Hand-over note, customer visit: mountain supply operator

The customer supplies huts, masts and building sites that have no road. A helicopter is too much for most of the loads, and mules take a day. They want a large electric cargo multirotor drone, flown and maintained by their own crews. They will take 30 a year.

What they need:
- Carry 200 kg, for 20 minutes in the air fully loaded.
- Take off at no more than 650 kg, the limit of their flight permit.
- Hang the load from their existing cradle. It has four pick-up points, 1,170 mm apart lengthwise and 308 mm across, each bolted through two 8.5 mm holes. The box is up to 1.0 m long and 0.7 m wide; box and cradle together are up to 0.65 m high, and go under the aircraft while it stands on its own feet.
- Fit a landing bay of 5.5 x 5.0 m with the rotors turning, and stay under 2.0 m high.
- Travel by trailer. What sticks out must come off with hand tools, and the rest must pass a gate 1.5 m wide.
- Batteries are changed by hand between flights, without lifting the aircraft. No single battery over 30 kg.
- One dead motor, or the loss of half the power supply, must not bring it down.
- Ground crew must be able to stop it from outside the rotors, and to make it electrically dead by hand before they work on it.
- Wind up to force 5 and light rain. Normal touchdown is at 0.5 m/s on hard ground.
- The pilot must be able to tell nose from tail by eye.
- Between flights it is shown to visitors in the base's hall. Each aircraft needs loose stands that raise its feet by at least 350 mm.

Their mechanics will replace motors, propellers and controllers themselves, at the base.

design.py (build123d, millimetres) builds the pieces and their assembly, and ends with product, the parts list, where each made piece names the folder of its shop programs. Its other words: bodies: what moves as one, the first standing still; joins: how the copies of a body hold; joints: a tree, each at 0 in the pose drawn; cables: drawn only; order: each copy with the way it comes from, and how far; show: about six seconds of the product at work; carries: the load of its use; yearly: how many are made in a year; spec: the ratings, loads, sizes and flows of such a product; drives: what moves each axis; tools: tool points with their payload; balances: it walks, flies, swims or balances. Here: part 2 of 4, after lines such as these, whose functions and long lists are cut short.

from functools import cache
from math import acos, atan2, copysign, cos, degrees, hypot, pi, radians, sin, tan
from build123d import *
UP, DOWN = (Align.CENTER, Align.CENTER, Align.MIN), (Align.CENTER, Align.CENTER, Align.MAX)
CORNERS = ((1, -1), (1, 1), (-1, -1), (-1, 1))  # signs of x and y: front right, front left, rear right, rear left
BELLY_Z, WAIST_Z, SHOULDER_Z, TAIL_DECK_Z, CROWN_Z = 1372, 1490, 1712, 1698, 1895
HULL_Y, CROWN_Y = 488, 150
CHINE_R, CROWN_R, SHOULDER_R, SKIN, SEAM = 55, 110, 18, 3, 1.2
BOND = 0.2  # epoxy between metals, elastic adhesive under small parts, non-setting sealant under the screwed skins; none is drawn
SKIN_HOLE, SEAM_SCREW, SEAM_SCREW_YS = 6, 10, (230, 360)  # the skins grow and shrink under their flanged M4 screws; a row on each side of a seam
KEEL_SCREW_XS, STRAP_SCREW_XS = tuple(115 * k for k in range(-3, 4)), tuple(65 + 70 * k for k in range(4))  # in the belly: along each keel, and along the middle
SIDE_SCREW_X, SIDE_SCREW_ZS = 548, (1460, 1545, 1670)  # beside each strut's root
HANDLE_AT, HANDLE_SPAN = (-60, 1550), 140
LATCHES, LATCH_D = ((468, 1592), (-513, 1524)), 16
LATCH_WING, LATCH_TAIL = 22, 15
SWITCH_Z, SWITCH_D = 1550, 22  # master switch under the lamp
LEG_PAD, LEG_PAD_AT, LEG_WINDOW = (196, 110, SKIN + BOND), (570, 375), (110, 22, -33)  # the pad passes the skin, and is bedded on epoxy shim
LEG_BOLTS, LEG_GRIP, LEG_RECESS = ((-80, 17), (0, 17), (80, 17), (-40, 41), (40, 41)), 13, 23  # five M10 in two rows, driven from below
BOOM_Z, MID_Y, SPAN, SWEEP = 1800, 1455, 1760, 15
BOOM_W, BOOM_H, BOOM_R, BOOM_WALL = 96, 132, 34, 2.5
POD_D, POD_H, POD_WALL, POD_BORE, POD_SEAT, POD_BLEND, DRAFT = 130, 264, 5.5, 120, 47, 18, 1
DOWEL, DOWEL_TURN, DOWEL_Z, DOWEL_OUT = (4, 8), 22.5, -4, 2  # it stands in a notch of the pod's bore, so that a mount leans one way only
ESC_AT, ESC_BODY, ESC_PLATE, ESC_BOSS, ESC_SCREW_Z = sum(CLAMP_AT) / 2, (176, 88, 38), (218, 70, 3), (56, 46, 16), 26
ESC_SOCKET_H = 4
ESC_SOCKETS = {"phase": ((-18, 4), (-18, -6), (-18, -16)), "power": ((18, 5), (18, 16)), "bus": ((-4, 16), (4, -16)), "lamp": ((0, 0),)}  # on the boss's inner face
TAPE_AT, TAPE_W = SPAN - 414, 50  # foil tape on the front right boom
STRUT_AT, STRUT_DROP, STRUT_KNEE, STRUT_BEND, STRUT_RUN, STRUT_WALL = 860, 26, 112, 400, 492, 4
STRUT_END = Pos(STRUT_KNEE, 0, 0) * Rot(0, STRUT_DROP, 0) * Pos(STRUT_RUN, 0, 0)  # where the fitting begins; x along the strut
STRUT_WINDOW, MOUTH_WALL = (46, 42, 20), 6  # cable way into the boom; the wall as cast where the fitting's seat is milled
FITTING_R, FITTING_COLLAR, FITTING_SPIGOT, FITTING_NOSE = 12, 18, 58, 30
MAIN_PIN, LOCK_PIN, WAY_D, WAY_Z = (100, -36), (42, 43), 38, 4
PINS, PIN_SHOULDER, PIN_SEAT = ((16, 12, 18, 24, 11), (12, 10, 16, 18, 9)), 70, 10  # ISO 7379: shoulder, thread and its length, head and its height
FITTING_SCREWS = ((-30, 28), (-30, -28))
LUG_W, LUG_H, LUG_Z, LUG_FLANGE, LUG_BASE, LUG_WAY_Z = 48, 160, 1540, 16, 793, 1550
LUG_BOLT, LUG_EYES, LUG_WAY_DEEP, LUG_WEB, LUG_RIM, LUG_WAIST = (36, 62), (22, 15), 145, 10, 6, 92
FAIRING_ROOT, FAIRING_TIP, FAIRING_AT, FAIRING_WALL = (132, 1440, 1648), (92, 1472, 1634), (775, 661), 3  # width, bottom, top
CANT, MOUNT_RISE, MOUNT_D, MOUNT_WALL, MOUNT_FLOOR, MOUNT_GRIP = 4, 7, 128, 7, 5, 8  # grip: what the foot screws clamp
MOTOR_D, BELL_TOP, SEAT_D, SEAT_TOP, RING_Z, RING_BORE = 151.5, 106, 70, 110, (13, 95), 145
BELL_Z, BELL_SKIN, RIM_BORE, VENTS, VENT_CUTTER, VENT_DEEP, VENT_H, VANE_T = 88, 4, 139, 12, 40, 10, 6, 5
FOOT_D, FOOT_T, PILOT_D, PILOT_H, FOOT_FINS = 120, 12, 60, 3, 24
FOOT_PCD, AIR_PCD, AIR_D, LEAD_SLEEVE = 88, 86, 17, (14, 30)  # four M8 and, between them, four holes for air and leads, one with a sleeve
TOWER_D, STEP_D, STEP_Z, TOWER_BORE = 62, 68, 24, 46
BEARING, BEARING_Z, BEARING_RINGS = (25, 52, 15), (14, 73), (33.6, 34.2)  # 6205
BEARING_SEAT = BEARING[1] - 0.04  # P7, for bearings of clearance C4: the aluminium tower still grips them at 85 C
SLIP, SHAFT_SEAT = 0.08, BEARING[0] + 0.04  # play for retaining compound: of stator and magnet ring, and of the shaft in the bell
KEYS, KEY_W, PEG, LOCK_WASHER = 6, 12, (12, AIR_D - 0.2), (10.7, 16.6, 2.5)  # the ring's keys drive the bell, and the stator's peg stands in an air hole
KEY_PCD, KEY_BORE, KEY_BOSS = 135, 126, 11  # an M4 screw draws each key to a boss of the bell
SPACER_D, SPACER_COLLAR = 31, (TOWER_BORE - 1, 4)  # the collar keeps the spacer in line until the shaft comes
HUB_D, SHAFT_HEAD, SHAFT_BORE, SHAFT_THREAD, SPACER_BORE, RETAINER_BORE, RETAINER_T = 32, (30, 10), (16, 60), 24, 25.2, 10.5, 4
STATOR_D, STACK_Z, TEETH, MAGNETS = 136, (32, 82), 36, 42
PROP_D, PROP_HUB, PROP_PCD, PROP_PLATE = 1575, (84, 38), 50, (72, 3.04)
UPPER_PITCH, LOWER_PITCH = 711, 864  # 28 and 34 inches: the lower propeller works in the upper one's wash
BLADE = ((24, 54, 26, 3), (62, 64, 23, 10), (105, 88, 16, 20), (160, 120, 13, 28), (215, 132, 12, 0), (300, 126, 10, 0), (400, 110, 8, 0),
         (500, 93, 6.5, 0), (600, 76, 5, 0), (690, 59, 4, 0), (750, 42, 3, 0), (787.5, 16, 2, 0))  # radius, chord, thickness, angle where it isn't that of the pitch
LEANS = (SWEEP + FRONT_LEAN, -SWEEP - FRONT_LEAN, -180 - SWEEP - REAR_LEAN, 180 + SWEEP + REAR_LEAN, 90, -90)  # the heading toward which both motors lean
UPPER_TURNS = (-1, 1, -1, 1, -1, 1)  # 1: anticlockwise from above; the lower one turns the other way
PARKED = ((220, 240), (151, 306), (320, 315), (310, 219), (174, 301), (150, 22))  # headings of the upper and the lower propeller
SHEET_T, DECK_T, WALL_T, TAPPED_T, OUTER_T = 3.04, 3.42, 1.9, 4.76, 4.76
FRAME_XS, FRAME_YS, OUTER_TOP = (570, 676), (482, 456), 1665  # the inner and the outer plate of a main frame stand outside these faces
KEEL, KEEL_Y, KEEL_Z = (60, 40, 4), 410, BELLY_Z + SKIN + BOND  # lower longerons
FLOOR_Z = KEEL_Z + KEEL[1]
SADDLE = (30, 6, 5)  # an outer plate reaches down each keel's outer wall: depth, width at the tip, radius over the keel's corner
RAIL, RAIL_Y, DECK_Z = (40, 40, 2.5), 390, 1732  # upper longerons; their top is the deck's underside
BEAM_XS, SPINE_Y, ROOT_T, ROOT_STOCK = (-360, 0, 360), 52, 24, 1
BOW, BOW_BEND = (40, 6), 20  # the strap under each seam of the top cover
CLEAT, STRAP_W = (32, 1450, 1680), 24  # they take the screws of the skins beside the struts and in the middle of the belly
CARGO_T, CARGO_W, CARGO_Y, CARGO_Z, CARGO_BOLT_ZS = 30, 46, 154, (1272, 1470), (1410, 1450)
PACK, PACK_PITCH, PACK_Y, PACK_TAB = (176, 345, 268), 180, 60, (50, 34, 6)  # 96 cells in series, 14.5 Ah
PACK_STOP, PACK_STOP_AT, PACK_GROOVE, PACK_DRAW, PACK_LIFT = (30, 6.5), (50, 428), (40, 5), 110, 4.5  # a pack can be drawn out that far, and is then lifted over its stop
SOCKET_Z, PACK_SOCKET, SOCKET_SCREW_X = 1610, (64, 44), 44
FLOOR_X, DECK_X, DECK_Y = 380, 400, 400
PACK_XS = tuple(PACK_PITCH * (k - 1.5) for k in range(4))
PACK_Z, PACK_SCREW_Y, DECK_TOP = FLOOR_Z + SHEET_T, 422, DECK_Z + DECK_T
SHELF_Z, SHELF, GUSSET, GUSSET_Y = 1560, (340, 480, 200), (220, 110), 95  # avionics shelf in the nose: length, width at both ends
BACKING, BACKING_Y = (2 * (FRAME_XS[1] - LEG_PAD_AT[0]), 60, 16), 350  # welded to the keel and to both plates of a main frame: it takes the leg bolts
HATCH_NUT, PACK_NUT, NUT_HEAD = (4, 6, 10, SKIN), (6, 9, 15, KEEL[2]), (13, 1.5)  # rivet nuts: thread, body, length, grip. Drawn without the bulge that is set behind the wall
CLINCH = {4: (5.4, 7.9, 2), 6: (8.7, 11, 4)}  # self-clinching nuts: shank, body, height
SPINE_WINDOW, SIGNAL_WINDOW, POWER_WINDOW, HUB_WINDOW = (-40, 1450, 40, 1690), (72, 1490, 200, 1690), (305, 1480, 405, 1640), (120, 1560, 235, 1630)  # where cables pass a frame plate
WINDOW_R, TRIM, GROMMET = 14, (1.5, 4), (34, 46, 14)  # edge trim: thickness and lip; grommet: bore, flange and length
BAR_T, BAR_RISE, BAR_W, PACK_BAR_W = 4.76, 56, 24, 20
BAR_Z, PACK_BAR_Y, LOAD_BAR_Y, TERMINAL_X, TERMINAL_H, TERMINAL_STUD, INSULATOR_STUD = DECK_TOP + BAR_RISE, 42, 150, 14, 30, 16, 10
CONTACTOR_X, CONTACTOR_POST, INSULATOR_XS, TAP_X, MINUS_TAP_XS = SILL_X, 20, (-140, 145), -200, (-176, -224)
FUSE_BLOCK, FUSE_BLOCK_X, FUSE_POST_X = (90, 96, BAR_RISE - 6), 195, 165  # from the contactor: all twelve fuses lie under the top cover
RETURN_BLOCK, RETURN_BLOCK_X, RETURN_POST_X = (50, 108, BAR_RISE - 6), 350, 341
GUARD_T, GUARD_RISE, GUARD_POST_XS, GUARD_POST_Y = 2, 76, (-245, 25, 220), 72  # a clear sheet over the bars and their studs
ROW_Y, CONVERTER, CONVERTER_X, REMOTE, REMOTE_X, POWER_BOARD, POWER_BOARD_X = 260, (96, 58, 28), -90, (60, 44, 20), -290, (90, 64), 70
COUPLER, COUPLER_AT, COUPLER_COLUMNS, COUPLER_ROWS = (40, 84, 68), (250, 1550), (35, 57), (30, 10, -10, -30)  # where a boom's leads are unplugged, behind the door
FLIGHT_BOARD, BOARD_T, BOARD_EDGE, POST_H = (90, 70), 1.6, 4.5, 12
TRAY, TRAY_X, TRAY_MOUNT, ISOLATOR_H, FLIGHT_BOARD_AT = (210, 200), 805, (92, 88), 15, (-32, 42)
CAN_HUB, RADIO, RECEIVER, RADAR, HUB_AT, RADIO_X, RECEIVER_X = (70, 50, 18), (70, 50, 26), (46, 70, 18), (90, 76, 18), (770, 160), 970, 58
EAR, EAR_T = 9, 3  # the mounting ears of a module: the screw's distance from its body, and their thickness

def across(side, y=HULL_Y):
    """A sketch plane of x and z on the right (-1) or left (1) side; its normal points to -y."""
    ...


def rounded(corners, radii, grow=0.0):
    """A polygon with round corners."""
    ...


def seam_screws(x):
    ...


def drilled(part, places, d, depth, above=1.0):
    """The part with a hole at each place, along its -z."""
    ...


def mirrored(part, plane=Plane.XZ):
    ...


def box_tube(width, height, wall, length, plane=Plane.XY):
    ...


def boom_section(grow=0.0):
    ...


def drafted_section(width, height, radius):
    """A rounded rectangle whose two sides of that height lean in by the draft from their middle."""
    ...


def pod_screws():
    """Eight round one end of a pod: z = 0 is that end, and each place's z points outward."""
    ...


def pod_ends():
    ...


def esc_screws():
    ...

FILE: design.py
@cache
def make_esc():
    """Speed controller; z = 0 lies on the clamps. Its leads are drawn out of the boom's window and plugged into the boss before it is screwed on."""
    length, height, thick = ESC_BODY
    with BuildPart() as esc:
        with BuildSketch():
            RectangleRounded(*ESC_PLATE[:2], 5)
        extrude(amount=ESC_PLATE[2])
        with BuildSketch():
            RectangleRounded(length, height, 4)
        extrude(amount=thick)
        chamfer(esc.faces().sort_by(Axis.Z)[-1].edges(), 2)
        with Locations((0, 0, thick)):
            with GridLocations(8, 0, 12, 1):
                Box(3, height + 2, 16, mode=Mode.SUBTRACT)  # cooling fins, along the downwash
        with BuildSketch():
            RectangleRounded(*ESC_BOSS[:2], 8)
        extrude(amount=-ESC_BOSS[2])
        with Locations(*[(x, y, -ESC_BOSS[2]) for spots in ESC_SOCKETS.values() for x, y in spots]):
            Cylinder(4.5, ESC_SOCKET_H, align=DOWN)
    return drilled(esc.part, esc_screws(), 4.5, 4)


@cache
def make_tape():
    with BuildPart() as tape:
        with BuildSketch(Plane.YZ):
            add(boom_section(0.3))
            add(boom_section(), mode=Mode.SUBTRACT)
        extrude(amount=TAPE_W / 2, both=True)
    return tape.part


def strut_station(run):
    """The plane across the strut that far along its middle line from the boom's axis, in the fitting's frame; its x is up, its y along the boom."""
    start, arc = STRUT_KNEE - STRUT_BEND * tan(radians(STRUT_DROP / 2)), STRUT_BEND * radians(STRUT_DROP)
    bent = min(max(run - start, 0), arc)
    place = Pos(start, 0, -STRUT_BEND) * Rot(0, degrees(bent / STRUT_BEND), 0) * Pos(run - start - bent, 0, STRUT_BEND)
    return Plane(STRUT_END.inverse() * place * Rot(0, -90, 0))


def strut_length():
    return STRUT_KNEE + STRUT_RUN - STRUT_BEND * (2 * tan(radians(STRUT_DROP / 2)) - radians(STRUT_DROP))


@cache
def strut_body(wall=0.0, past=0.0):
    """It flares where it meets the boom, and squares up toward the fitting."""
    flare = ((10, 118, 160, 44), (45, 120, 124, 40), (80, 123, 105, 37), (120, 127, 98, 35), (160, 130, 96, 34), (201, 132, 96, 33))  # run, height, width, corner
    root = ((strut_length() - FITTING_SPIGOT - 10, 132, 96, 16), (strut_length() + past, 132, 96, 16))
    with BuildPart() as strut:
        for rows, ruled in ((flare, False), (flare[-1:] + root, True)):
            for run, height, width, corner in rows:
                with BuildSketch(strut_station(run)):
                    add(drafted_section(height - 2 * wall, width - 2 * wall, corner - wall))
            loft(ruled=ruled)
    return strut.part


def boom_prism():
    """The boom as the fitting's frame sees it."""
    with BuildPart() as prism:
        with BuildSketch(Plane(STRUT_END.inverse() * Plane.XZ.location)):
            add(boom_section(0.05))
        extrude(amount=120, both=True)
    return prism.part


def fitting_screws():
    return [Pos(x, side * BOOM_W / 2, z) * Rot(-90 * side, 0, 0) for side in (1, -1) for x, z in FITTING_SCREWS]


@cache
def strut_casting():
    with BuildPart() as room:
        add(strut_body(STRUT_WALL, 1))
        split(bisect_by=Plane.YZ.offset(-FITTING_SPIGOT - 6), keep=Keep.BOTTOM)
        with BuildSketch(Plane.YZ.offset(1)):
            RectangleRounded(BOOM_W - 2 * MOUTH_WALL, BOOM_H - 2 * MOUTH_WALL - 2, 12)
        extrude(amount=-FITTING_SPIGOT - 8)
    with BuildPart() as strut:
        add(strut_body())
        add(room.part, mode=Mode.SUBTRACT)
        add(boom_prism(), mode=Mode.SUBTRACT)
    return strut.part


def fitting_seat():
    width, height, corner = fitting_spigot()[0]
    return width + 2 * BOND, height + 2 * BOND, corner + BOND


@cache
def make_strut():
    """The fitting's seat is milled after the strut is welded to its span, from the span's ends."""
    with BuildPart() as strut:
        add(strut_casting())
        with BuildSketch(Plane.YZ):
            RectangleRounded(*fitting_seat())
        extrude(amount=-FITTING_SPIGOT - 2, mode=Mode.SUBTRACT)
    return drilled(strut.part, fitting_screws(), 5.5, 6)


def fitting_spigot():
    """Width, height and corner of the spigot, and of the pocket in it."""
    width, height = BOOM_W - 2 * STRUT_WALL, BOOM_H - 2 * STRUT_WALL
    return (width - 0.8, height - 2.2, 13), (width - 16, height - 14, 12)


def fitting_slot():
    with BuildSketch() as slot:
        with Locations((FITTING_COLLAR + 100, 0)):
            RectangleRounded(200, LUG_W + 1, 8.5)
    return slot.sketch


def fitting_outline():
    """The cheeks from the side: x along the strut, y up."""
    with BuildSketch() as outline:
        with BuildLine():
            Polyline((LOCK_PIN[0], BOOM_H / 2), (0, BOOM_H / 2), (0, -BOOM_H / 2), (MAIN_PIN[0], -BOOM_H / 2))
            CenterArc(MAIN_PIN, FITTING_NOSE, -90, 130)
            CenterArc(LOCK_PIN, BOOM_H / 2 - LOCK_PIN[1], 90, -50)
            Line(*[(x + r * cos(radians(40)), y + r * sin(radians(40))) for (x, y), r in ((MAIN_PIN, FITTING_NOSE), (LOCK_PIN, BOOM_H / 2 - LOCK_PIN[1]))])
        make_face()
    return outline.sketch


def pin_places():
    """Where the heads of the main pin and of the lock pin bear, in the fitting."""
    return [Pos(x, side * (BOOM_W / 2 - PIN_SEAT), z) * Rot(-90 * side, 0, 0) for (x, z), side in ((MAIN_PIN, -1), (LOCK_PIN, 1))]


@cache
def make_strut_fitting():
    with BuildPart() as fitting:
        with BuildSketch(Plane.YZ):
            RectangleRounded(BOOM_W, BOOM_H, FITTING_R)
        extrude(amount=MAIN_PIN[0] + FITTING_NOSE + 1)
        with BuildSketch(Plane.XZ):
            add(fitting_outline())
        extrude(amount=BOOM_W, both=True, mode=Mode.INTERSECT)
        extrude(fitting_slot(), amount=BOOM_H, both=True, mode=Mode.SUBTRACT)
        with BuildSketch(Plane.YZ):  # the spigot, bonded and screwed into the strut
            RectangleRounded(*fitting_spigot()[0])
        extrude(amount=-FITTING_SPIGOT)
        chamfer(fitting.faces().sort_by(Axis.X)[0].edges(), 0.8)
        with BuildSketch(Plane.YZ):
            RectangleRounded(*fitting_spigot()[1])
        extrude(amount=-FITTING_SPIGOT, mode=Mode.SUBTRACT)
    part = drilled(fitting.part, [Pos(0, 0, WAY_Z) * Rot(0, -90, 0)], WAY_D, FITTING_COLLAR + 10)
    for place, (d, screw, _, head, _) in zip(pin_places(), PINS):
        part = drilled(drilled(drilled(part, [place], screw, BOOM_W), [place], d + 0.1, PIN_SHOULDER), [place], head + 1, 0, above=20)
    return drilled(part, fitting_screws(), 5, 14)


@cache
def shoulder_screw(d, screw, length, head, height):
    """Its ground shoulder passes the lug and bears in both cheeks; the thread lies beyond it."""
    tip = -PIN_SHOULDER - length
    return keyed(turned((0, tip), (screw - 2, tip), (screw, tip + 1), (screw, -PIN_SHOULDER), (d - 1, -PIN_SHOULDER), (d, 0.5 - PIN_SHOULDER), (d, 0.2), (head, 0.2),
                        (head, height - 1), (head - 2, height), (0, height)), d / 2, height, 0.6 * height)


def lug_pins():
    """x and z of the two pins in the strut's frame."""
    return [tuple((STRUT_END * Pos(x, 0, z)).position)[::2] for x, z in (MAIN_PIN, LOCK_PIN)]


def lug_outline():
    """Two arms with an eye each, and the web between them."""
    (x0, z0), (x1, z1) = lug_pins()
    low, high, flange, web = LUG_Z - BOOM_Z - LUG_H / 2, LUG_Z - BOOM_Z + LUG_H / 2, LUG_BASE - LUG_FLANGE, x0 + 30
    with BuildSketch() as outline:
        for (x, z), r, edge, root in (((x0, z0), LUG_EYES[0], low, low + 50), ((x1, z1), LUG_EYES[1], high, high - 44)):
            with Locations((x, z)):
                Circle(r)
            corners = [(x + r * cos(a := atan2(to - z, flange - x) + way * acos(r / hypot(flange - x, to - z))), z + r * sin(a)) for to, way in ((min(edge, root), -1), (max(edge, root), 1))]
            Polygon(corners[0], (flange, min(edge, root)), (flange, max(edge, root)), corners[1], align=None)
        Polygon((web, z0), (flange, low + 10), (flange, low), (LUG_BASE, low), (LUG_BASE, high), (flange, high), (flange, high - 10), (web, z1 - 4), align=None)
        fillet([v for v in outline.vertices() if abs(v.X - web) < 0.1], 9)
    return outline.sketch


def lug_bolts():
    return [Pos(LUG_BASE - LUG_FLANGE, y * LUG_BOLT[0], LUG_Z - BOOM_Z + z * LUG_BOLT[1]) * Rot(0, -90, 0) for y in (1, -1) for z in (1, -1)]


def lug_pockets():
    """In both arms, between the rim, the eyes and the cable way."""
    with BuildSketch() as pockets:
        add(lug_outline())
        with Locations(*lug_pins()):
            Circle(LUG_EYES[0] - 3, mode=Mode.SUBTRACT)
        with Locations((LUG_BASE, LUG_WAY_Z - BOOM_Z)):
            Rectangle(4 * LUG_WAY_DEEP, WAY_D - 4, mode=Mode.SUBTRACT)
            Rectangle(2 * LUG_FLANGE, 2 * LUG_H, mode=Mode.SUBTRACT)
    with BuildSketch() as rounds:
        for face in pockets.faces():
            if face.area > 2000:
                add(offset(offset(face, -LUG_RIM - 6, mode=Mode.PRIVATE), 6, mode=Mode.PRIVATE))
    return rounds.sketch


@cache
def make_strut_lug():
    with BuildPart() as lug:
        with BuildSketch(Plane.XZ):
            add(lug_outline())
        extrude(amount=LUG_W / 2, both=True)
        with Locations((LUG_BASE - LUG_FLANGE / 2, 0, LUG_Z - BOOM_Z)):
            Box(LUG_FLANGE, BOOM_W, LUG_H)
        for side in (1, -1):
            extrude(across(side, LUG_WEB / 2) * lug_pockets(), amount=-side * LUG_W, mode=Mode.SUBTRACT)
            with Locations((LUG_BASE, side * (LUG_W + BOOM_W) / 2, LUG_Z - BOOM_Z)):
                Box(4 * LUG_FLANGE, BOOM_W, LUG_WAIST, mode=Mode.SUBTRACT)
    part = drilled(drilled(lug.part, lug_bolts(), 9, LUG_FLANGE + 1), [Pos(LUG_BASE, 0, LUG_WAY_Z - BOOM_Z) * Rot(0, 90, 0)], WAY_D, LUG_WAY_DEEP)
    for (x, z), (d, *_) in zip(lug_pins(), PINS):
        part = drilled(part, [Pos(x, LUG_W / 2, z) * Rot(-90, 0, 0)], d + 0.1, LUG_W + 1)
    return part


def fairing_body(wall=0.0):
    with BuildPart() as body:
        for x, (width, low, high) in ((FAIRING_AT[0] + 30 + wall, FAIRING_ROOT), (FAIRING_AT[0] - 24, FAIRING_ROOT), (FAIRING_AT[1] - wall, FAIRING_TIP)):
            with BuildSketch(Plane.YZ.offset(x)):
                with Locations((0, (low + high) / 2 - BOOM_Z)):
                    RectangleRounded(width - 2 * wall, high - low - 2 * wall, 16 - wall)
        loft(ruled=True)
    return body.part


@cache
def make_fairing():
    """Covers the lug between the hull's side and the fitting: front right and rear left."""
    with BuildPart() as fairing:
        add(fairing_body())
        add(fairing_body(FAIRING_WALL), mode=Mode.SUBTRACT)
        split(bisect_by=Plane(strut_places()[0].inverse() * across(-1, HULL_Y + BOND).location), keep=Keep.TOP)
    return fairing.part


@cache
def make_twin_fairing():
    return mirrored(make_fairing())


def boom_frames():
    """Front right, front left, rear right, rear left: x runs from the middle pod to the end pod, z is up."""
    return [Pos(0, side * MID_Y, BOOM_Z) * Rot(0, 0, degrees(atan2(-side * sin(radians(SWEEP)), end * cos(radians(SWEEP))))) for end, side in CORNERS]


def boom_places():
    """The same, rolled over where that brings +y to the inner side."""
    return [frame * Rot(0 if end != side else 180, 0, 0) for frame, (end, side) in zip(boom_frames(), CORNERS)]


def strut_places():
    return [frame * Pos(STRUT_AT, 0, 0) * Rot(0, 0, 90 if end != side else -90) for frame, (end, side) in zip(boom_frames(), CORNERS)]


# ---- Rotor drive ----
MOTOR_ON_MOUNT = Pos(0, 0, MOUNT_RISE) * Rot(0, CANT, 0)


def turned(*corners):
    """A body of revolution about z from (diameter, z) corners."""
    with BuildPart() as body:
        with BuildSketch(Plane.XZ):
            Polygon(*[(d / 2, z) for d, z in corners], align=None)
        revolve(axis=Axis.Z)
    return body.part


def round_z(diameter, count, z=0.0, start=0.0):
    return [Rot(0, 0, start + 360 * k / count) * Pos(diameter / 2, 0, z) for k in range(count)]


def foot_screws():
    """Where their heads bear under the mount's floor, in the motor's frame."""
    return [place * Rot(180, 0, 0) for place in round_z(FOOT_PCD, 4, -MOUNT_GRIP, 45)]


def mount_taps():
    """Both rows at every screw, so that one mount fits end pods and middle pods; its dowel sets the lean."""
    return [Rot(0, 0, turn) * place for turn in (0, 45) for place in pod_screws()]


def dowel_place():
    """The dowel's outer end."""
    return Rot(0, 0, DOWEL_TURN) * Pos(POD_BORE / 2 + DOWEL_OUT, 0, DOWEL_Z) * Rot(0, 90, 0)


@cache
def make_motor_mount():
    """Plugs the pod's end, which is z = 0; its face leans by the cant."""
    spigot, bore, depth = POD_BORE - 0.06, POD_BORE - 2 * MOUNT_WALL, POD_SEAT - 2
    with BuildPart() as mount:
        add(turned((0, 2 * MOUNT_RISE), (MOUNT_D, 2 * MOUNT_RISE), (MOUNT_D, 0), (spigot, 0), (spigot, 1 - depth), (spigot - 2, -depth), (bore, -depth), (bore, -MOUNT_FLOOR), (0, -MOUNT_FLOOR)))
        split(bisect_by=Plane(MOTOR_ON_MOUNT), keep=Keep.BOTTOM)
    seats = [MOTOR_ON_MOUNT * place for place in foot_screws()]
    part = drilled(drilled(mount.part, [MOTOR_ON_MOUNT], PILOT_D, 16), [MOTOR_ON_MOUNT * place for place in round_z(AIR_PCD, 4)], AIR_D, 18)
    part = drilled(part, [dowel_place()], DOWEL[0] - 0.02, DOWEL[1])
    return drilled(drilled(drilled(part, seats, 9, 12), seats, 14, 0, above=POD_SEAT), mount_taps(), 5, MOUNT_WALL + 8)


def base_outside():
    return ((PILOT_D - 1.05, -PILOT_H), (PILOT_D - 0.05, 0.5 - PILOT_H), (PILOT_D - 0.05, 0), (FOOT_D, 0), (FOOT_D, FOOT_T), (STEP_D, FOOT_T), (STEP_D, STEP_Z),
            (TOWER_D - SLIP, STEP_Z), (TOWER_D - SLIP, BELL_Z - 1), (TOWER_D - 1, BELL_Z))


@cache
def make_motor_base():
    seat, width = BEARING_SEAT, BEARING[2]
    with BuildPart() as base:
        add(turned(*base_outside(), (seat + 1, BELL_Z), (seat, BELL_Z - 0.5), (seat, BEARING_Z[1]), (TOWER_BORE, BEARING_Z[1]), (TOWER_BORE, BEARING_Z[0] + width),
                   (seat, BEARING_Z[0] + width), (seat, 0.5 - PILOT_H), (seat + 1, -PILOT_H)))
        with BuildSketch():
            with PolarLocations(FOOT_D / 2, FOOT_FINS, 180 / FOOT_FINS):
                SlotOverall(11, 9)  # between the cooling ribs
            with PolarLocations(FOOT_PCD / 2, 4, 45):
                Circle(4)
            with PolarLocations(AIR_PCD / 2, 4):
                Circle(AIR_D / 2)
        extrude(amount=FOOT_T, mode=Mode.SUBTRACT)
    return base.part


@cache
def make_stator():
    """Wound, on a spoked hub; the three phase leads leave the block on +x, and the hollow peg on +y takes the torque."""
    z0, z1 = STACK_Z
    with BuildPart() as stator:
        with BuildSketch(Plane.XY.offset(STEP_Z)):
            Circle(STEP_D / 2)
            with PolarLocations(40, 6, 30):
                Rectangle(16, 5)
            Circle(TOWER_D / 2, mode=Mode.SUBTRACT)
        extrude(amount=z1 - STEP_Z)
        with BuildSketch(Plane.XY.offset(z0)):
            Circle(52)
            Circle(46, mode=Mode.SUBTRACT)
            with PolarLocations(STATOR_D / 2 - 1.2, TEETH):
                Rectangle(2, 10)
            with PolarLocations(59, TEETH):
                Rectangle(16, 4)
        extrude(amount=z1 - z0)
        with Locations((0, 0, (z0 + z1) / 2)):
            with PolarLocations(59, TEETH):
                Box(12, 8.4, z1 - z0 + 10)
        with Locations((AIR_PCD / 2, 0, STEP_Z)):
            Box(18, 20, z0 - STEP_Z + 2, align=UP)
        with BuildSketch(Plane.XY.offset(2)):
            with Locations((0, AIR_PCD / 2)):
                Circle(PEG[1] / 2)
                Circle(PEG[0] / 2, mode=Mode.SUBTRACT)
        extrude(amount=z0)
    return stator.part


@cache
def make_magnet_ring():
    """Steel ring with its magnets, its keys, and the balancing rim at its open end."""
    z0, z1 = RING_Z
    with BuildPart() as ring:
        add(turned((RING_BORE - 6, z0), (MOTOR_D - 7, z0), (MOTOR_D, z0 + 5), (MOTOR_D, z0 + 11), (MOTOR_D - 1.6, z0 + 11), (MOTOR_D - 1.6, z0 + 12.5), (MOTOR_D, z0 + 12.5),
                   (MOTOR_D, z1), (RING_BORE, z1), (RING_BORE, z0 + 8), (RING_BORE - 6, z0 + 8)))
        with BuildSketch(Plane.XY.offset(STACK_Z[0])):
            with PolarLocations(RING_BORE / 2 - 1.6, MAGNETS):
                Rectangle(4, 8.6)
        extrude(amount=STACK_Z[1] - STACK_Z[0])
        with BuildSketch(Plane.XY.offset(BELL_Z)):
            with PolarLocations((RING_BORE + KEY_BORE) / 4 + 0.5, KEYS):
                Rectangle((RING_BORE - KEY_BORE) / 2 + 1, KEY_W - 0.2)
        extrude(amount=z1 - BELL_Z)
    return drilled(ring.part, round_z(KEY_PCD, KEYS, z1), 4, z1 - BELL_Z + 1)


def fan_pockets():
    with BuildSketch() as pockets:
        Circle(RIM_BORE / 2)
        Circle(SEAT_D / 2 - 3, mode=Mode.SUBTRACT)
        with PolarLocations(0, VENTS // 4):
            Rectangle(MOTOR_D, VANE_T, mode=Mode.SUBTRACT)
        with PolarLocations(KEY_PCD / 2, KEYS):
            Circle(KEY_BOSS / 2, mode=Mode.SUBTRACT)
        fillet(pockets.vertices(), 6)
    return pockets.sketch


def bell_outside():
    return ((RING_BORE - 1, BELL_Z), (RING_BORE - SLIP, BELL_Z + 0.8), (RING_BORE - SLIP, RING_Z[1]), (MOTOR_D, RING_Z[1]), (MOTOR_D, BELL_TOP - 1.5),
            (MOTOR_D - 3, BELL_TOP), (SEAT_D, BELL_TOP), (SEAT_D, SEAT_TOP - 0.5), (SEAT_D - 1, SEAT_TOP))


def key_slots():
    with BuildSketch() as slots:
        with PolarLocations(RING_BORE / 2, KEYS):
            SlotCenterToCenter(14, KEY_W)
    return slots.sketch


def vent_centres():
    return round_z(MOTOR_D + VENT_CUTTER - 2 * VENT_DEEP, VENTS, RING_Z[1] + 1, 180 / VENTS)


@cache
def make_bell():
    """Carries the magnet ring and the propeller; its six vanes throw the cooling air out of the vents."""
    bore = SHAFT_SEAT
    with BuildPart() as bell:
        add(turned(*bell_outside(), (bore + 1, SEAT_TOP), (bore, SEAT_TOP - 0.5), (bore, BELL_Z)))
        with BuildSketch(Plane.XY.offset(BELL_Z)):
            Circle(RIM_BORE / 2)
            Circle(HUB_D / 2, mode=Mode.SUBTRACT)
            add(key_slots())
        extrude(amount=RING_Z[1] - BELL_Z, mode=Mode.SUBTRACT)
        with BuildSketch(Plane.XY.offset(RING_Z[1])):
            add(fan_pockets())
        extrude(amount=BELL_TOP - BELL_SKIN - RING_Z[1], mode=Mode.SUBTRACT)
        with Locations(*vent_centres()):
            Cylinder(VENT_CUTTER / 2, VENT_H, align=UP, mode=Mode.SUBTRACT)
    part = drilled(bell.part, round_z(KEY_PCD, KEYS, BELL_TOP), 4.5, BELL_TOP - RING_Z[1] + 1)
    return drilled(part, round_z(PROP_PCD, 4, SEAT_TOP, 45), 6, SEAT_TOP - RING_Z[1] + 1)


SHAFT_FOOT = BEARING_Z[0] + 0.5


@cache
def make_motor_shaft():
    """Its head is the propeller's pilot; the screw in its foot draws the bell, both inner rings and the spacer together."""
    d, (head, height), (bore, floor) = BEARING[0], SHAFT_HEAD, SHAFT_BORE
    return turned((0, SHAFT_FOOT + SHAFT_THREAD), (10, SHAFT_FOOT + SHAFT_THREAD), (10, SHAFT_FOOT), (d - 1.2, SHAFT_FOOT), (d, SHAFT_FOOT + 1), (d, SEAT_TOP), (head - 0.05, SEAT_TOP),
                  (head - 0.05, SEAT_TOP + height - 1), (head - 2.05, SEAT_TOP + height), (bore, SEAT_TOP + height), (bore, floor), (0, floor - bore / 2 / tan(radians(70))))


def sleeve(bore, outside, length):
    with BuildPart() as ring:
        Cylinder(outside / 2, length, align=UP)
        Cylinder(bore / 2, length, align=UP, mode=Mode.SUBTRACT)
    return ring.part


@cache
def make_bearing_spacer():
    """Of the tower's metal, and faced to the measured length between its shoulders, so that neither the screw nor heat loads the balls."""
    d, length, (collar, width) = SPACER_D, BEARING_Z[1] - BEARING_Z[0] - BEARING[2], SPACER_COLLAR
    low, high = (length - width) / 2, (length + width) / 2
    return turned((SPACER_BORE, 0), (d, 0), (d, low), (collar, low), (collar, high), (d, high), (d, length), (SPACER_BORE + 1.6, length), (SPACER_BORE, length - 0.8))


@cache
def make_retainer():
    return sleeve(RETAINER_BORE, SPACER_D, RETAINER_T)


@cache
def make_prop_plate():
    with BuildPart() as plate:
        with BuildSketch():
            Circle(PROP_PLATE[0] / 2)  # closed in the middle, so that no rain stands in the shaft's blind bore
            with PolarLocations(PROP_PCD / 2, 4, 45):
                Circle(3.3, mode=Mode.SUBTRACT)
        extrude(amount=PROP_PLATE[1])
    return plate.part


def aerofoil(pitch, radius, chord, thick, angle):
    """A section of the blade on +x, which leads with +y. Near the root it is all but an ellipse."""
    angle = angle or degrees(atan2(pitch, 2 * pi * radius))
    blunt, camber = max(0.0, 1 - (radius - BLADE[0][0]) / 130), 0.035 * chord
    points = []
    for k in range(-7, 8):
        u = (1 - cos(pi * k / 7.5)) / 2  # from the leading edge
        half = thick / 2 * sin(pi * k / 7.5) * (blunt + (1 - blunt) * (1.4 - 0.95 * u))
        points.append(((0.5 * blunt + 0.32 * (1 - blunt) - u) * chord, half + 4 * camber * (1 - blunt) * u * (1 - u)))
    tip = (radius / (PROP_D / 2)) ** 4
    with BuildSketch(Plane(Pos(radius, -14 * tip, 2 + 12 * tip) * Rot(angle, 0, 0) * Plane.YZ.location)) as outline:
        with BuildLine():
            add(Edge.make_spline([Vector(*point) for point in points], parameters=list(range(len(points)))))
            Line(points[-1], points[0])
        make_face()
    return outline.sketch


@cache
def make_ccw_propeller(pitch=UPPER_PITCH):
    with BuildPart() as blade:
        loft([aerofoil(pitch, *row) for row in BLADE])
    with BuildPart() as propeller:
        Cylinder(PROP_HUB[0] / 2, PROP_HUB[1])
        fillet(propeller.edges().filter_by(GeomType.CIRCLE), 2)
        for turn in (0, 180):
            add(blade.part, rotation=(0, 0, turn))
        Hole(SHAFT_HEAD[0] / 2)
        with PolarLocations(PROP_PCD / 2, 4, 45):
            Hole(3.2)
    return propeller.part


@cache
def make_cw_propeller(pitch=UPPER_PITCH):
    return mirrored(make_ccw_propeller(pitch))


def pod_places():
    return [place * Pos(SPAN, 0, 0) for place in boom_places()] + [Rot(0, 0, turn) * Pos(0, -MID_Y, BOOM_Z) for turn in (0, 180)]


def mount_places():
    """Twelve: the upper and then the lower one of each pod."""
    return [Pos(place.position) * Rot(0, 0, lean) * end for place, lean in zip(pod_places(), LEANS) for end in pod_ends()]


def motor_places():
    return [place * MOTOR_ON_MOUNT for place in mount_places()]


def rotor_places():
    return [place * Rot(0, 0, (PARKED[k // 2][k % 2] - LEANS[k // 2]) * (1, -1)[k % 2]) for k, place in enumerate(motor_places())]


def rotor_turns():
    return [turn * way for turn in UPPER_TURNS for way in (1, -1)]


# ---- Frame ----
def sheet(outline, thickness, holes=()):
    """A flat piece on z = 0; holes are (x, y, diameter)."""
    with BuildPart() as piece:
        with BuildSketch():
            add(outline)
            for x, y, d in holes:
                with Locations((x, y)):
                    Circle(d / 2, mode=Mode.SUBTRACT)
        extrude(amount=thickness)
    return piece.part


def panel(corners, windows=(), radius=WINDOW_R):
    """An outline with lightening windows (x0, y0, x1, y1)."""
    with BuildSketch() as outline:
        Polygon(*corners, align=None)
        for x0, y0, x1, y1 in windows:
            with Locations(((x0 + x1) / 2, (y0 + y1) / 2)):
                RectangleRounded(abs(x1 - x0), abs(y1 - y0), min(radius, 0.3 * abs(x1 - x0), 0.3 * abs(y1 - y0)), mode=Mode.SUBTRACT)
    return outline.sketch


def both_sides(half):
    return [*half, *[(-x, y) for x, y in half[::-1]]]


def paired(*windows):
    return [(side * x0, y0, side * x1, y1) for x0, y0, x1, y1 in windows for side in (1, -1)]


def rectangle(x0, y0, x1, y1):
    return (x0, y0), (x1, y0), (x1, y1), (x0, y1)


def coupler_holes():
    return [(side * COUPLER_AT[0], COUPLER_AT[1] + place.position.Y, CLINCH[4][0]) for side in (1, -1) for place in module_screws(COUPLER)]

@cache
def make_inner_frame():
    """Lies flat, with the hull's y as its x and the hull's z as its y. The keels and the legs' backings pass its lower corners."""
    keel, backing, step = KEEL_Y - KEEL[0] / 2 - BOND, BACKING_Y - BACKING[1] / 2 - BOND, KEEL_Z + BACKING[2]
    half = ((backing, KEEL_Z), (backing, step), (keel, step), (keel, FLOOR_Z), (FRAME_YS[0] - 22, FLOOR_Z), (FRAME_YS[0], FLOOR_Z + 30), (FRAME_YS[0], OUTER_TOP - 10), (RAIL_Y + RAIL[0] / 2, DECK_Z))
    holes = coupler_holes() + [(side * CARGO_Y, z, 11) for side in (1, -1) for z in CARGO_BOLT_ZS]
    return sheet(panel(both_sides(half), [SPINE_WINDOW, *paired(SIGNAL_WINDOW, POWER_WINDOW)]), SHEET_T, holes)


@cache
def make_outer_frame():
    """It straddles the keels' ends and is welded round them on both faces, so that a strut's load enters their outer walls in shear."""
    (keel, flank), (depth, tip, radius) = (KEEL_Y + side * (KEEL[0] / 2 + BOND) for side in (-1, 1)), SADDLE
    saddle = ((keel, KEEL_Z), (keel, FLOOR_Z), (flank, FLOOR_Z), (flank, FLOOR_Z - depth), (flank + tip, FLOOR_Z - depth), (FRAME_YS[1], FLOOR_Z))
    half = (*saddle, (FRAME_YS[1], OUTER_TOP - 25), (FRAME_YS[1] - 40, OUTER_TOP))
    windows = [(-70, 1580, 70, 1630), (-70, 1420, 70, 1535), *paired(HUB_WINDOW, (120, 1420, 235, 1535), (262, 1455, 385, 1620))]
    with BuildSketch() as outline:
        add(panel(both_sides(half), windows))
        fillet([outline.vertices().sort_by_distance((side * flank, FLOOR_Z, 0))[0] for side in (1, -1)], radius)
    return sheet(outline.sketch, OUTER_T)


@cache
def make_frame_cap():
    """Closes a main frame at the top and at the bottom, so that its plates can't buckle. The lower one's notches steady the cargo lugs."""
    half = BACKING_Y - BACKING[1] / 2 - BOND
    with BuildSketch() as outline:
        add(panel(rectangle(FRAME_XS[0], -half, FRAME_XS[1], half)))
        with Locations(*[(FRAME_XS[0], side * CARGO_Y) for side in (1, -1)]):
            RectangleRounded(2 * CARGO_T + 1.2, CARGO_W + 1.2, 0.8, mode=Mode.SUBTRACT)
    return sheet(outline.sketch, SHEET_T)


def backing_holes():
    """y points to the keel."""
    return [(x, LEG_PAD_AT[1] - y - BACKING_Y, 10) for x, y in LEG_BOLTS]


@cache
def make_leg_backing():
    length, width, thick = BACKING
    return sheet(panel(rectangle(-length / 2, -width / 2, length / 2, width / 2)), thick, backing_holes())


def pack_nuts():
    return [Pos(x, KEEL_Y - PACK_SCREW_Y, KEEL[1] / 2) for x in PACK_XS]


def keel_taps():
    return [Pos(x, 0, -KEEL[1] / 2) * Rot(180, 0, 0) for x in KEEL_SCREW_XS]


@cache
def make_keel():
    part = box_tube(*KEEL, 2 * (FRAME_XS[1] + SHEET_T), Plane.YZ)
    return drilled(drilled(part, keel_taps(), 4, KEEL[2] + 1), pack_nuts(), PACK_NUT[1], KEEL[2] + 1)


@cache
def make_pack_stop():
    """Stands on edge on a keel, in the way of a pack's groove."""
    return sheet(panel(rectangle(-PACK_STOP[0] / 2, 0, PACK_STOP[0] / 2, PACK_STOP[1])), TAPPED_T)


def strap_holes():
    return [(x, 0, 4) for x in STRAP_SCREW_XS]


@cache
def make_belly_strap():
    """Between two floor beams."""
    return sheet(panel(rectangle(RAIL[0] / 2, -STRAP_W / 2, BEAM_XS[-1] - RAIL[0] / 2, STRAP_W / 2)), TAPPED_T, strap_holes())


def cleat_holes():
    return [(SIDE_SCREW_X, z, 4) for z in SIDE_SCREW_ZS]


@cache
def make_cleat():
    """Welded along an inner frame's edge. It lies flat, with the hull's z as its y."""
    x, (width, low, high) = FRAME_XS[0] - SHEET_T, CLEAT
    return sheet(panel(rectangle(x - width, low, x, high)), TAPPED_T, cleat_holes())


@cache
def make_rail():
    return box_tube(*RAIL, 2 * (FRAME_XS[0] - SHEET_T), Plane.YZ)


@cache
def make_floor_beam():
    return box_tube(*RAIL, 2 * KEEL_Y - KEEL[0], Plane.XZ)


@cache
def make_floor():
    windows = [(x - 58, side * 90, x + 58, side * 350) for x in PACK_XS for side in (1, -1)]
    return sheet(panel(rectangle(-FLOOR_X, -PACK_Y - PACK[1], FLOOR_X, PACK_Y + PACK[1]), windows), SHEET_T)


def spine_holes():
    return [(x + u * SOCKET_SCREW_X, SOCKET_Z, CLINCH[4][0]) for x in PACK_XS for u in (1, -1)]


@cache
def make_spine():
    """One of the two walls along the middle: it takes the packs' sockets."""
    end, (width, height) = FRAME_XS[0] - SHEET_T, PACK_SOCKET
    windows = [(x - width / 2 - 1, SOCKET_Z - height / 2 - 1, x + width / 2 + 1, SOCKET_Z + height / 2 + 1) for x in PACK_XS]
    windows += [(x - 60, 1455, x + 60, 1555) for x in PACK_XS] + paired((405, 1460, 548, 1685))
    return sheet(panel(rectangle(-end, PACK_Z, end, DECK_Z), windows, 5), SHEET_T, spine_holes())


@cache
def make_pack_wall():
    windows = [(y, PACK_Z + 35, y + 130, DECK_Z - RAIL[1] - 35) for y in (85, 245)]
    return sheet(panel(rectangle(SPINE_Y + SHEET_T, PACK_Z, PACK_Y + PACK[1], DECK_Z - RAIL[1]), windows, 30), WALL_T)


def module_screws(size):
    """The two screws of a module, in its own frame."""
    return [Pos(0, side * (size[1] / 2 + EAR), EAR_T) for side in (1, -1)]


def board_holes(size):
    return [(x * (size[0] / 2 - BOARD_EDGE), y * (size[1] / 2 - BOARD_EDGE)) for x in (1, -1) for y in (1, -1)]


def on_deck(xs, y, rise=0.0):
    """At each x on the left side, then on the right."""
    return [Pos(x, side * y, DECK_TOP + rise) for side in (1, -1) for x in xs]


CONTACTOR = (76, 76, BAR_RISE - 6)
CONTACTOR_PLACES = on_deck([CONTACTOR_X], LOAD_BAR_Y - CONTACTOR_POST)
FUSE_PLACES = [Pos(CONTACTOR_X + end * FUSE_BLOCK_X, side * LOAD_BAR_Y, DECK_TOP) * Rot(0, 0, 90 - 90 * end) for end, side in CORNERS]
RETURN_PLACES = [Rot(0, 0, turn) * Pos(RETURN_BLOCK_X, 0, DECK_TOP) for turn in (0, 180)]
CONVERTER_PLACES, REMOTE_PLACES = on_deck([CONVERTER_X], ROW_Y), on_deck([REMOTE_X], ROW_Y)
INSULATOR_PLACES = on_deck(INSULATOR_XS, PACK_BAR_Y) + [Pos(x, 0, DECK_TOP) for x in INSULATOR_XS]
GUARD_POST_PLACES = on_deck(GUARD_POST_XS, GUARD_POST_Y)
POWER_BOARD_PLACES = on_deck([POWER_BOARD_X], ROW_Y, POST_H - DECK_T)
DECK_MODULES = ((CONTACTOR_PLACES, CONTACTOR), (FUSE_PLACES, FUSE_BLOCK), (RETURN_PLACES, RETURN_BLOCK), (CONVERTER_PLACES, CONVERTER), (REMOTE_PLACES, REMOTE))
DECK_SCREWS = [place * screw for places, size in DECK_MODULES for place in places for screw in module_screws(size)]
COUPLER_PLACES = [Plane((end * (FRAME_XS[0] - SHEET_T), side * COUPLER_AT[0], COUPLER_AT[1]), x_dir=(0, side, 0), z_dir=(-end, 0, 0)).location for end, side in CORNERS]
TRAY_PLACE = Pos(TRAY_X, 0, SHELF_Z + DECK_T + ISOLATOR_H)
FLIGHT_BOARD_PLACES = [TRAY_PLACE * Pos(FLIGHT_BOARD_AT[0], side * FLIGHT_BOARD_AT[1], POST_H) for side in (1, -1)]
HUB_PLACES = [Pos(HUB_AT[0], side * HUB_AT[1], SHELF_Z + DECK_T) for side in (1, -1)]
RADIO_PLACE = Pos(RADIO_X, 0, SHELF_Z + DECK_T) * Rot(0, 0, 90)
RECEIVER_PLACE = TRAY_PLACE * Pos(RECEIVER_X, 0, DECK_T)
ISOLATOR_PLACES = [Pos(TRAY_X + x * TRAY_MOUNT[0], y * TRAY_MOUNT[1], SHELF_Z + DECK_T) for x, y in CORNERS]
SHELF_SCREWS = [place * screw for place, size in zip([*HUB_PLACES, RADIO_PLACE], (CAN_HUB, CAN_HUB, RADIO)) for screw in module_screws(size)]


def holes_at(places, d):
    return [(round(place.position.X, 3), round(place.position.Y, 3), d) for place in places]


def board_posts(places, size):
    return [place * Pos(x, y) for place in places for x, y in board_holes(size)]


def deck_holes():
    return holes_at(DECK_SCREWS + GUARD_POST_PLACES, 4) + holes_at(INSULATOR_PLACES, CLINCH[6][0]) + holes_at(board_posts(POWER_BOARD_PLACES, POWER_BOARD), 4.2)


@cache
def make_deck():
    windows = [(x - 34, -51, x + 34, 51) for x in PACK_XS]
    windows += [(x0, side * y0, x1, side * y1) for side in (1, -1) for x0, y0, x1, y1 in ((155, 90, 375, 358), (-375, 320, 130, 358), (-55, 90, 15, 210), (-240, 90, -165, 295))]
    return sheet(panel(rectangle(-DECK_X, -DECK_Y, DECK_X, DECK_Y), windows, 10), DECK_T, deck_holes())


def bow_corners():
    """y and z of the bow's middle line, from right to left."""
    slope, inset = (CROWN_Z - SHOULDER_Z) / (HULL_Y - CROWN_Y), SKIN + BOND + BOW[1] / 2
    ridge, eave = CROWN_Y - inset * (hypot(1, slope) - 1) / slope, RAIL_Y + RAIL[0] / 2 + BOW[1] / 2
    half = ((eave, DECK_Z - RAIL[1] + 4), (eave, CROWN_Z - inset - slope * (eave - ridge)), (ridge, CROWN_Z - inset))
    return both_sides(half)[::-1], (BOW_BEND, CROWN_R - inset, CROWN_R - inset, BOW_BEND)


def bow_taps():
    return seam_screws(SEAM_SCREW) + seam_screws(-SEAM_SCREW)


@cache
def make_bow():
    corners, radii = bow_corners()
    with BuildPart() as bow:
        with BuildLine(Plane.YZ) as path:
            FilletPolyline(*corners, radius=radii)
        with BuildSketch(Plane(path.line @ 0, x_dir=(1, 0, 0), z_dir=path.line % 0)):
            Rectangle(*BOW)
        sweep()
    return drilled(bow.part, bow_taps(), 4, SKIN + BOW[1] + 2)


def root_block_ends():
    """y, in the strut's frame, at which the middle of the front right block meets the two plates."""
    middle = (strut_places()[0] * Pos(LUG_BASE + ROOT_T / 2, 0, 0)).position.X
    return [(middle - x) / cos(radians(SWEEP)) for x in FRAME_XS[::-1]]


def root_block_taps():
    return [place * Pos(0, 0, -LUG_FLANGE) for place in lug_bolts()]


@cache
def make_root_block():
    """Mitred between the plates of a main frame. It is faced and tapped, square to its strut, once the frame is welded."""
    (y0, y1), skew = root_block_ends(), ROOT_T / 2 * tan(radians(SWEEP))
    with BuildPart() as block:
        with BuildSketch(Plane.XY.offset(LUG_Z - BOOM_Z)):
            Polygon((LUG_BASE, y0 + skew), (LUG_BASE + ROOT_T, y0 - skew), (LUG_BASE + ROOT_T, y1 - skew), (LUG_BASE, y1 + skew), align=None)
        extrude(amount=LUG_H / 2 + 5, both=True)
    return drilled(drilled(block.part, root_block_taps(), 8, ROOT_T + 1), [Pos(LUG_BASE, 0, LUG_WAY_Z - BOOM_Z) * Rot(0, -90, 0)], WAY_D, ROOT_T + 1)


@cache
def make_twin_root_block():
    return mirrored(make_root_block())


def cargo_outline():
    low, high = CARGO_Z
    return rounded(both_sides(((CARGO_W / 2 - 4, low), (CARGO_W / 2, BELLY_Z - 20), (CARGO_W / 2, high))), (5, 0, 3, 3, 0, 5))


def cargo_holes():
    return [(side * 9.5, CARGO_Z[0] + 15, 8.5) for side in (1, -1)]


def cargo_flutes():
    with BuildSketch() as flutes:
        with Locations(*[(side * 9.5, CARGO_Z[0] + 58) for side in (1, -1)]):
            SlotOverall(56, 12, rotation=90)
    return flutes.sketch


@cache
def make_cargo_lug():
    """Takes the load's cradle. It lies flat like the frame plates, z = 0 against the inner one."""
    with BuildPart() as lug:
        add(sheet(cargo_outline(), CARGO_T, cargo_holes() + [(0, z, 10) for z in CARGO_BOLT_ZS]))
        with BuildSketch(Plane.XY, Plane.XY.offset(CARGO_T)):
            add(cargo_flutes())
        extrude(amount=6, both=True, mode=Mode.SUBTRACT)
    return lug.part


def shelf_holes():
    return holes_at(ISOLATOR_PLACES + SHELF_SCREWS, 4)


@cache
def make_shelf():
    x, (length, rear, front) = FRAME_XS[1] + OUTER_T, SHELF
    return sheet(panel(((x, -rear / 2), (x + length, -front / 2), (x + length, front / 2), (x, rear / 2)), [(x + 40, -68, x + length - 110, 68)]), DECK_T, shelf_holes())


@cache
def make_gusset():
    return sheet(panel(((0, 0), (0, -GUSSET[1]), (15, -GUSSET[1]), (GUSSET[0], -12), (GUSSET[0], 0))), SHEET_T)


def tray_holes():
    local = lambda places: [TRAY_PLACE.inverse() * place for place in places]
    return (holes_at(local(ISOLATOR_PLACES), 4.5) + holes_at(local(board_posts(FLIGHT_BOARD_PLACES, FLIGHT_BOARD)), 4.2)
            + holes_at(local([RECEIVER_PLACE * screw for screw in module_screws(RECEIVER)]), 4))


@cache
def make_tray():
    return sheet(rounded(rectangle(-TRAY[0] / 2, -TRAY[1] / 2, TRAY[0] / 2, TRAY[1] / 2), 10), DECK_T, tray_holes())


# ---- Electrics ----
def bus_bar(x0, x1, y, width, holes, tab=None):
    with BuildSketch() as outline:
        with Locations(((x0 + x1) / 2, y)):
            RectangleRounded(x1 - x0, width, 4)
        if tab:
            with Locations((tab[0], (y + tab[1] + BAR_W / 2) / 2)):
                RectangleRounded(BAR_W, tab[1] + BAR_W / 2 - y, 4)
    return sheet(outline.sketch, BAR_T, holes)


PACK_POST = (CONTACTOR_X, LOAD_BAR_Y - 2 * CONTACTOR_POST)
MINUS_XS = [x + side * TERMINAL_X for side in (1, -1) for x in PACK_XS] + list(MINUS_TAP_XS)


def pack_bar_holes():
    return [(x, PACK_BAR_Y, 9) for x in (*PACK_XS, TAP_X)] + [(x, PACK_BAR_Y, 6.6) for x in INSULATOR_XS] + [(*PACK_POST, 11)]


def return_bar_holes():
    return [(x, 0, 9) for x in MINUS_XS] + [(x, 0, 6.6) for x in INSULATOR_XS] + [(end * RETURN_POST_X, 0, 11) for end in (1, -1)]


@cache
def make_pack_bar():
    """The right one is the left one turned over."""
    return bus_bar(PACK_XS[0] - 12, PACK_XS[-1] + 12, PACK_BAR_Y, PACK_BAR_W, pack_bar_holes(), PACK_POST)


@cache
def make_load_bar():
    return bus_bar(-FUSE_POST_X - 13, FUSE_POST_X + 13, 0, BAR_W, [(k * FUSE_POST_X, 0, 11) for k in (-1, 0, 1)])


@cache
def make_return_bar():
    return bus_bar(-RETURN_POST_X - 13, RETURN_POST_X + 13, 0, BAR_W, return_bar_holes())


@cache
def make_guard():
    """It leaves the fuses' lids free."""
    end, narrow, wide, reach = RETURN_POST_X + 24, GUARD_POST_Y + 12, LOAD_BAR_Y + 24, FUSE_POST_X + 20
    half = ((end, narrow), (CONTACTOR_X + reach, narrow), (CONTACTOR_X + reach, wide), (CONTACTOR_X - reach, wide), (CONTACTOR_X - reach, narrow), (-end, narrow))
    return sheet(rounded((*half, *[(x, -y) for x, y in half[::-1]]), 8), GUARD_T, holes_at(GUARD_POST_PLACES, 5))


@cache
def make_guard_post():
    return turned((0, -6), (4, -6), (4, 0), (12, 0), (12, GUARD_RISE), (4, GUARD_RISE), (4, GUARD_RISE - 10), (0, GUARD_RISE - 10))


def board(size):
    return sheet(rounded(rectangle(-size[0] / 2, -size[1] / 2, size[0] / 2, size[1] / 2), 3), BOARD_T, [(x, y, 3.2) for x, y in board_holes(size)])


@cache
def make_power_board():
    return board(POWER_BOARD)


@cache
def make_flight_board():
    return board(FLIGHT_BOARD)


def module(size, corner=4, sockets=(), posts=()):
    """A bought unit in a case with two ears. sockets: (end, y, z, diameter) of its keyed plugs; posts: x and y of M10 terminals on top."""
    length, width, height = size
    with BuildPart() as case:
        with BuildSketch():
            RectangleRounded(length, width, corner)
        extrude(amount=height)
        with BuildSketch():
            SlotCenterToCenter(width + 2 * EAR, 14, rotation=90)
        extrude(amount=EAR_T)
        for end, y, z, d in sockets:
            with Locations(Pos(end * length / 2, y, z) * Rot(0, 90, 0)):
                Cylinder(d / 2, 12)
                with Locations((-d / 2, 0, 0)):
                    Box(3, 3, 12)
        for x, y in posts:
            with Locations((x, y, BAR_RISE)):
                Cylinder(10, 8, align=DOWN)
                Hole(5, 18)
    return drilled(case.part, module_screws(size), 4.5, EAR_T + 1)


FUSE_OUTLETS, RETURN_OUTLETS, OUTLET_Z, TIE_Z = (-30, 0, 30), (-38, -24, -10, 10, 24, 38), 22, 16
RECEIVER_PORTS = (9, 26)  # on each side: an aerial, a hub
CONTACTOR_POSTS, FUSE_POSTS, RETURN_POSTS = [(0, u * CONTACTOR_POST) for u in (1, -1)], [(FUSE_POST_X - FUSE_BLOCK_X, 0)], [(RETURN_POST_X - RETURN_BLOCK_X, 0)]


@cache
def make_contactor():
    return module(CONTACTOR, 32, [(1, 0, 16, 10)], CONTACTOR_POSTS)


@cache
def make_fuse_block():
    """Three outlets, the socket of the tie at the other end, and the lid over the fuses."""
    with BuildPart() as block:
        add(module(FUSE_BLOCK, 6, [(1, y, OUTLET_Z, 12) for y in FUSE_OUTLETS] + [(-1, 0, TIE_Z, 18)], FUSE_POSTS))
        with BuildSketch(Plane.XY.offset(FUSE_BLOCK[2])):
            with Locations((18, 0)):
                RectangleRounded(46, FUSE_BLOCK[1] - 8, 4)
        extrude(amount=4)
    return block.part


@cache
def make_return_block():
    return module(RETURN_BLOCK, 4, [(1, y, OUTLET_Z, 12) for y in RETURN_OUTLETS], RETURN_POSTS)


@cache
def make_converter():
    return module(CONVERTER, 4, [(end, 0, 14, 12) for end in (1, -1)])


@cache
def make_remote_stop():
    return module(REMOTE, 4, [(1, 0, 11, 9)])


@cache
def make_coupler():
    """Each lead has a plug of its own, which passes the grommets beside the other leads."""
    return module(COUPLER, 4, [(end, y, z, 12) for end in (1, -1) for y in COUPLER_ROWS for z in COUPLER_COLUMNS])


@cache
def make_can_hub():
    return module(CAN_HUB, 4, [(end, y, 9, 8) for end in (1, -1) for y in (-15, -5, 5, 15)])


@cache
def make_radio():
    return module(RADIO, 4, [(end, 0, 12, 9) for end in (1, -1)])


@cache
def make_receiver():
    return module(RECEIVER, 4, [(1, side * y, 9, 8) for side in (1, -1) for y in RECEIVER_PORTS])


@cache
def make_radar():
    with BuildPart() as radar:
        with BuildSketch():
            RectangleRounded(*RADAR[:2], 6)
        extrude(amount=-RADAR[2])
        Cylinder(5, RADAR[2] + 8, align=DOWN)
    return radar.part


@cache
def make_pack():
    """x across, y from its plug to its grip, z up from the floor."""
    width, length, height = PACK
    with BuildPart() as pack:
        with Locations((0, length / 2, 0)):
            Box(width, length, height, align=UP)
        fillet(pack.edges().filter_by(Axis.Y), 6)
        with Locations((0, 0, SOCKET_Z - PACK_Z)):
            Box(2 * SOCKET_SCREW_X + 22, 12, PACK_SOCKET[1] + 12, mode=Mode.SUBTRACT)
            with Locations((0, -3, 0)):
                Box(PACK_SOCKET[0] - 16, 20, PACK_SOCKET[1] - 16)  # blind-mate plug
        chamfer(pack.faces().sort_by(Axis.Y)[0].edges(), 3)
        with Locations((0, length + PACK_TAB[1] / 2 - 1, 0)):
            Box(PACK_TAB[0], PACK_TAB[1] + 2, PACK_TAB[2], align=UP)
        with Locations((0, length + PACK_TAB[1] / 2 + 0.5, 0)):
            Box(PACK_TAB[0], PACK_TAB[1] - 1, SHEET_T - NUT_HEAD[1], align=DOWN)  # bears on the rivet nut
        with BuildSketch(Plane.XY.offset(0.72 * height)):
            with Locations((0, length)):
                RectangleRounded(124, 68, 14)
                RectangleRounded(100, 48, 6, mode=Mode.SUBTRACT)
        extrude(amount=16)  # grip
        with Locations((PACK_STOP_AT[0], length, 0)):
            Box(PACK_GROOVE[0], 2 * (PACK_Y + length + PACK_DRAW - PACK_STOP_AT[1]), 2 * PACK_GROOVE[1], mode=Mode.SUBTRACT)  # its end meets the stop
    return drilled(pack.part, [Pos(0, PACK_SCREW_Y - PACK_Y, PACK_TAB[2])], 6.6, PACK_TAB[2] + SHEET_T + 1)


def socket_screws():
    return [Pos(u * SOCKET_SCREW_X, 4, 0) * Rot(-90, 0, 0) for u in (1, -1)]


@cache
def make_pack_socket():
    """Its flange lies on y = 0, the spine's face."""
    width, height = PACK_SOCKET
    with BuildPart() as socket:
        with BuildSketch(Plane.XZ):
            RectangleRounded(width, height, 5)
        extrude(amount=34)
        with BuildSketch(Plane.XZ):
            RectangleRounded(2 * SOCKET_SCREW_X + 16, height + 8, 5)
        extrude(amount=-4)
        Box(width - 15.4, 22, height - 15.4, mode=Mode.SUBTRACT)
        chamfer(socket.faces().sort_by(Axis.Y)[-1].inner_wires()[0].edges(), 3.5)  # with the plug's own chamfer it gathers 6 mm each way
    return drilled(socket.part, socket_screws(), 4.5, 5)


@cache
def make_terminal():
    return turned((0, TERMINAL_STUD), (8, TERMINAL_STUD), (8, 0), (19, 0), (19, -TERMINAL_H), (0, -TERMINAL_H))


@cache
def make_insulator():
    return turned((0, -INSULATOR_STUD), (6, -INSULATOR_STUD), (6, 0), (26, 0), (26, 8), (20, 14), (20, BAR_RISE - 14), (26, BAR_RISE - 8), (26, BAR_RISE), (6, BAR_RISE), (6, BAR_RISE - 12), (0, BAR_RISE - 12))


@cache
def make_isolator():
    return turned((0, -DECK_T), (4, -DECK_T), (4, 0), (18, 0), (14, ISOLATOR_H / 2), (18, ISOLATOR_H), (4, ISOLATOR_H), (4, ISOLATOR_H - 7), (0, ISOLATOR_H - 7))


@cache
def make_aerial():
    return turned((0, -12), (16, -12), (16, 0), (72, 0), (72, 18), (68, 23), (50, 26), (0, 27))


@cache
def make_tail_lamp():
    with BuildPart() as lamp:
        with BuildSketch():
            RectangleRounded(150, 40, 10)
        extrude(amount=10, taper=20)
        Cylinder(5.8, 14, align=DOWN)
    return lamp.part


@cache
def make_master_switch():
    with BuildPart() as switch:
        add(turned((0, -34), (SWITCH_D, -34), (SWITCH_D, 0), (30, 0), (30, 6), (24, 9), (0, 9)))
        with Locations((0, 0, 9)):
            Box(2, 9, 10, mode=Mode.SUBTRACT)
    return switch.part


@cache
def make_latch_barrel():
    """z = 0 lies on the hull's side."""
    return turned((0, -14), (LATCH_D, -14), (LATCH_D, 0), (22, 0), (22, 2), (LATCH_D, 2), (LATCH_D, 18), (0, 18))


@cache
def make_latch():
    """The keyed turn button; its wing, on +x, lies on the door, and a quarter turn takes wing and tail clear of it."""
    with BuildPart() as latch:
        with BuildSketch():
            with Locations(((LATCH_WING - LATCH_TAIL) / 2, 0)):
                SlotCenterToCenter(LATCH_WING + LATCH_TAIL, 16)
        extrude(amount=9)
        chamfer(latch.faces().sort_by(Axis.Z)[0].edges(), 1)  # the wing rides up onto the door
        add(turned((0, 0), (30, 0), (30, 10), (24, 14), (22, 26), (0, 26)))
        add(turned((0, 0), (22.1, 0), (22.1, 2), (LATCH_D + 0.1, 2), (LATCH_D + 0.1, 18), (0, 18)), mode=Mode.SUBTRACT)
        with Locations((0, 0, 26)):
            Box(2, 9, 8, mode=Mode.SUBTRACT)
    return latch.part


@cache
def make_handle():
    """Bow handle; its two feet, tapped M5, stand on z = 0."""
    with BuildPart() as handle:
        with BuildSketch(Plane.XY.offset(26)):
            SlotCenterToCenter(HANDLE_SPAN, 24)
        extrude(amount=14)
        fillet(handle.edges().filter_by(Plane.XY), 5)
        with GridLocations(HANDLE_SPAN, 0, 2, 1):
            Cylinder(10, 30, align=UP)
            Cylinder(2.5, 12, align=UP, mode=Mode.SUBTRACT)
    return handle.part


# ---- Standard parts ----
def keyed(body, flats, top, depth):
    with BuildPart() as screw:
        add(body)
        with BuildSketch(Plane.XY.offset(top)):
            RegularPolygon(flats / 2, 6, major_radius=False)
        extrude(amount=-depth, mode=Mode.SUBTRACT)
    return screw.part


@cache
def cap_screw(d, length):
    head, flats = {3: (5.5, 2.5), 4: (7, 3), 5: (8.5, 4), 6: (10, 5), 8: (13, 6), 10: (16, 8)}[d]
    return keyed(turned((0, -length), (d - 1, -length), (d, 0.5 - length), (d, 0), (head, 0), (head, 0.9 * d), (head - 0.2 * d, d), (0, d)), flats, d, 0.55 * d)
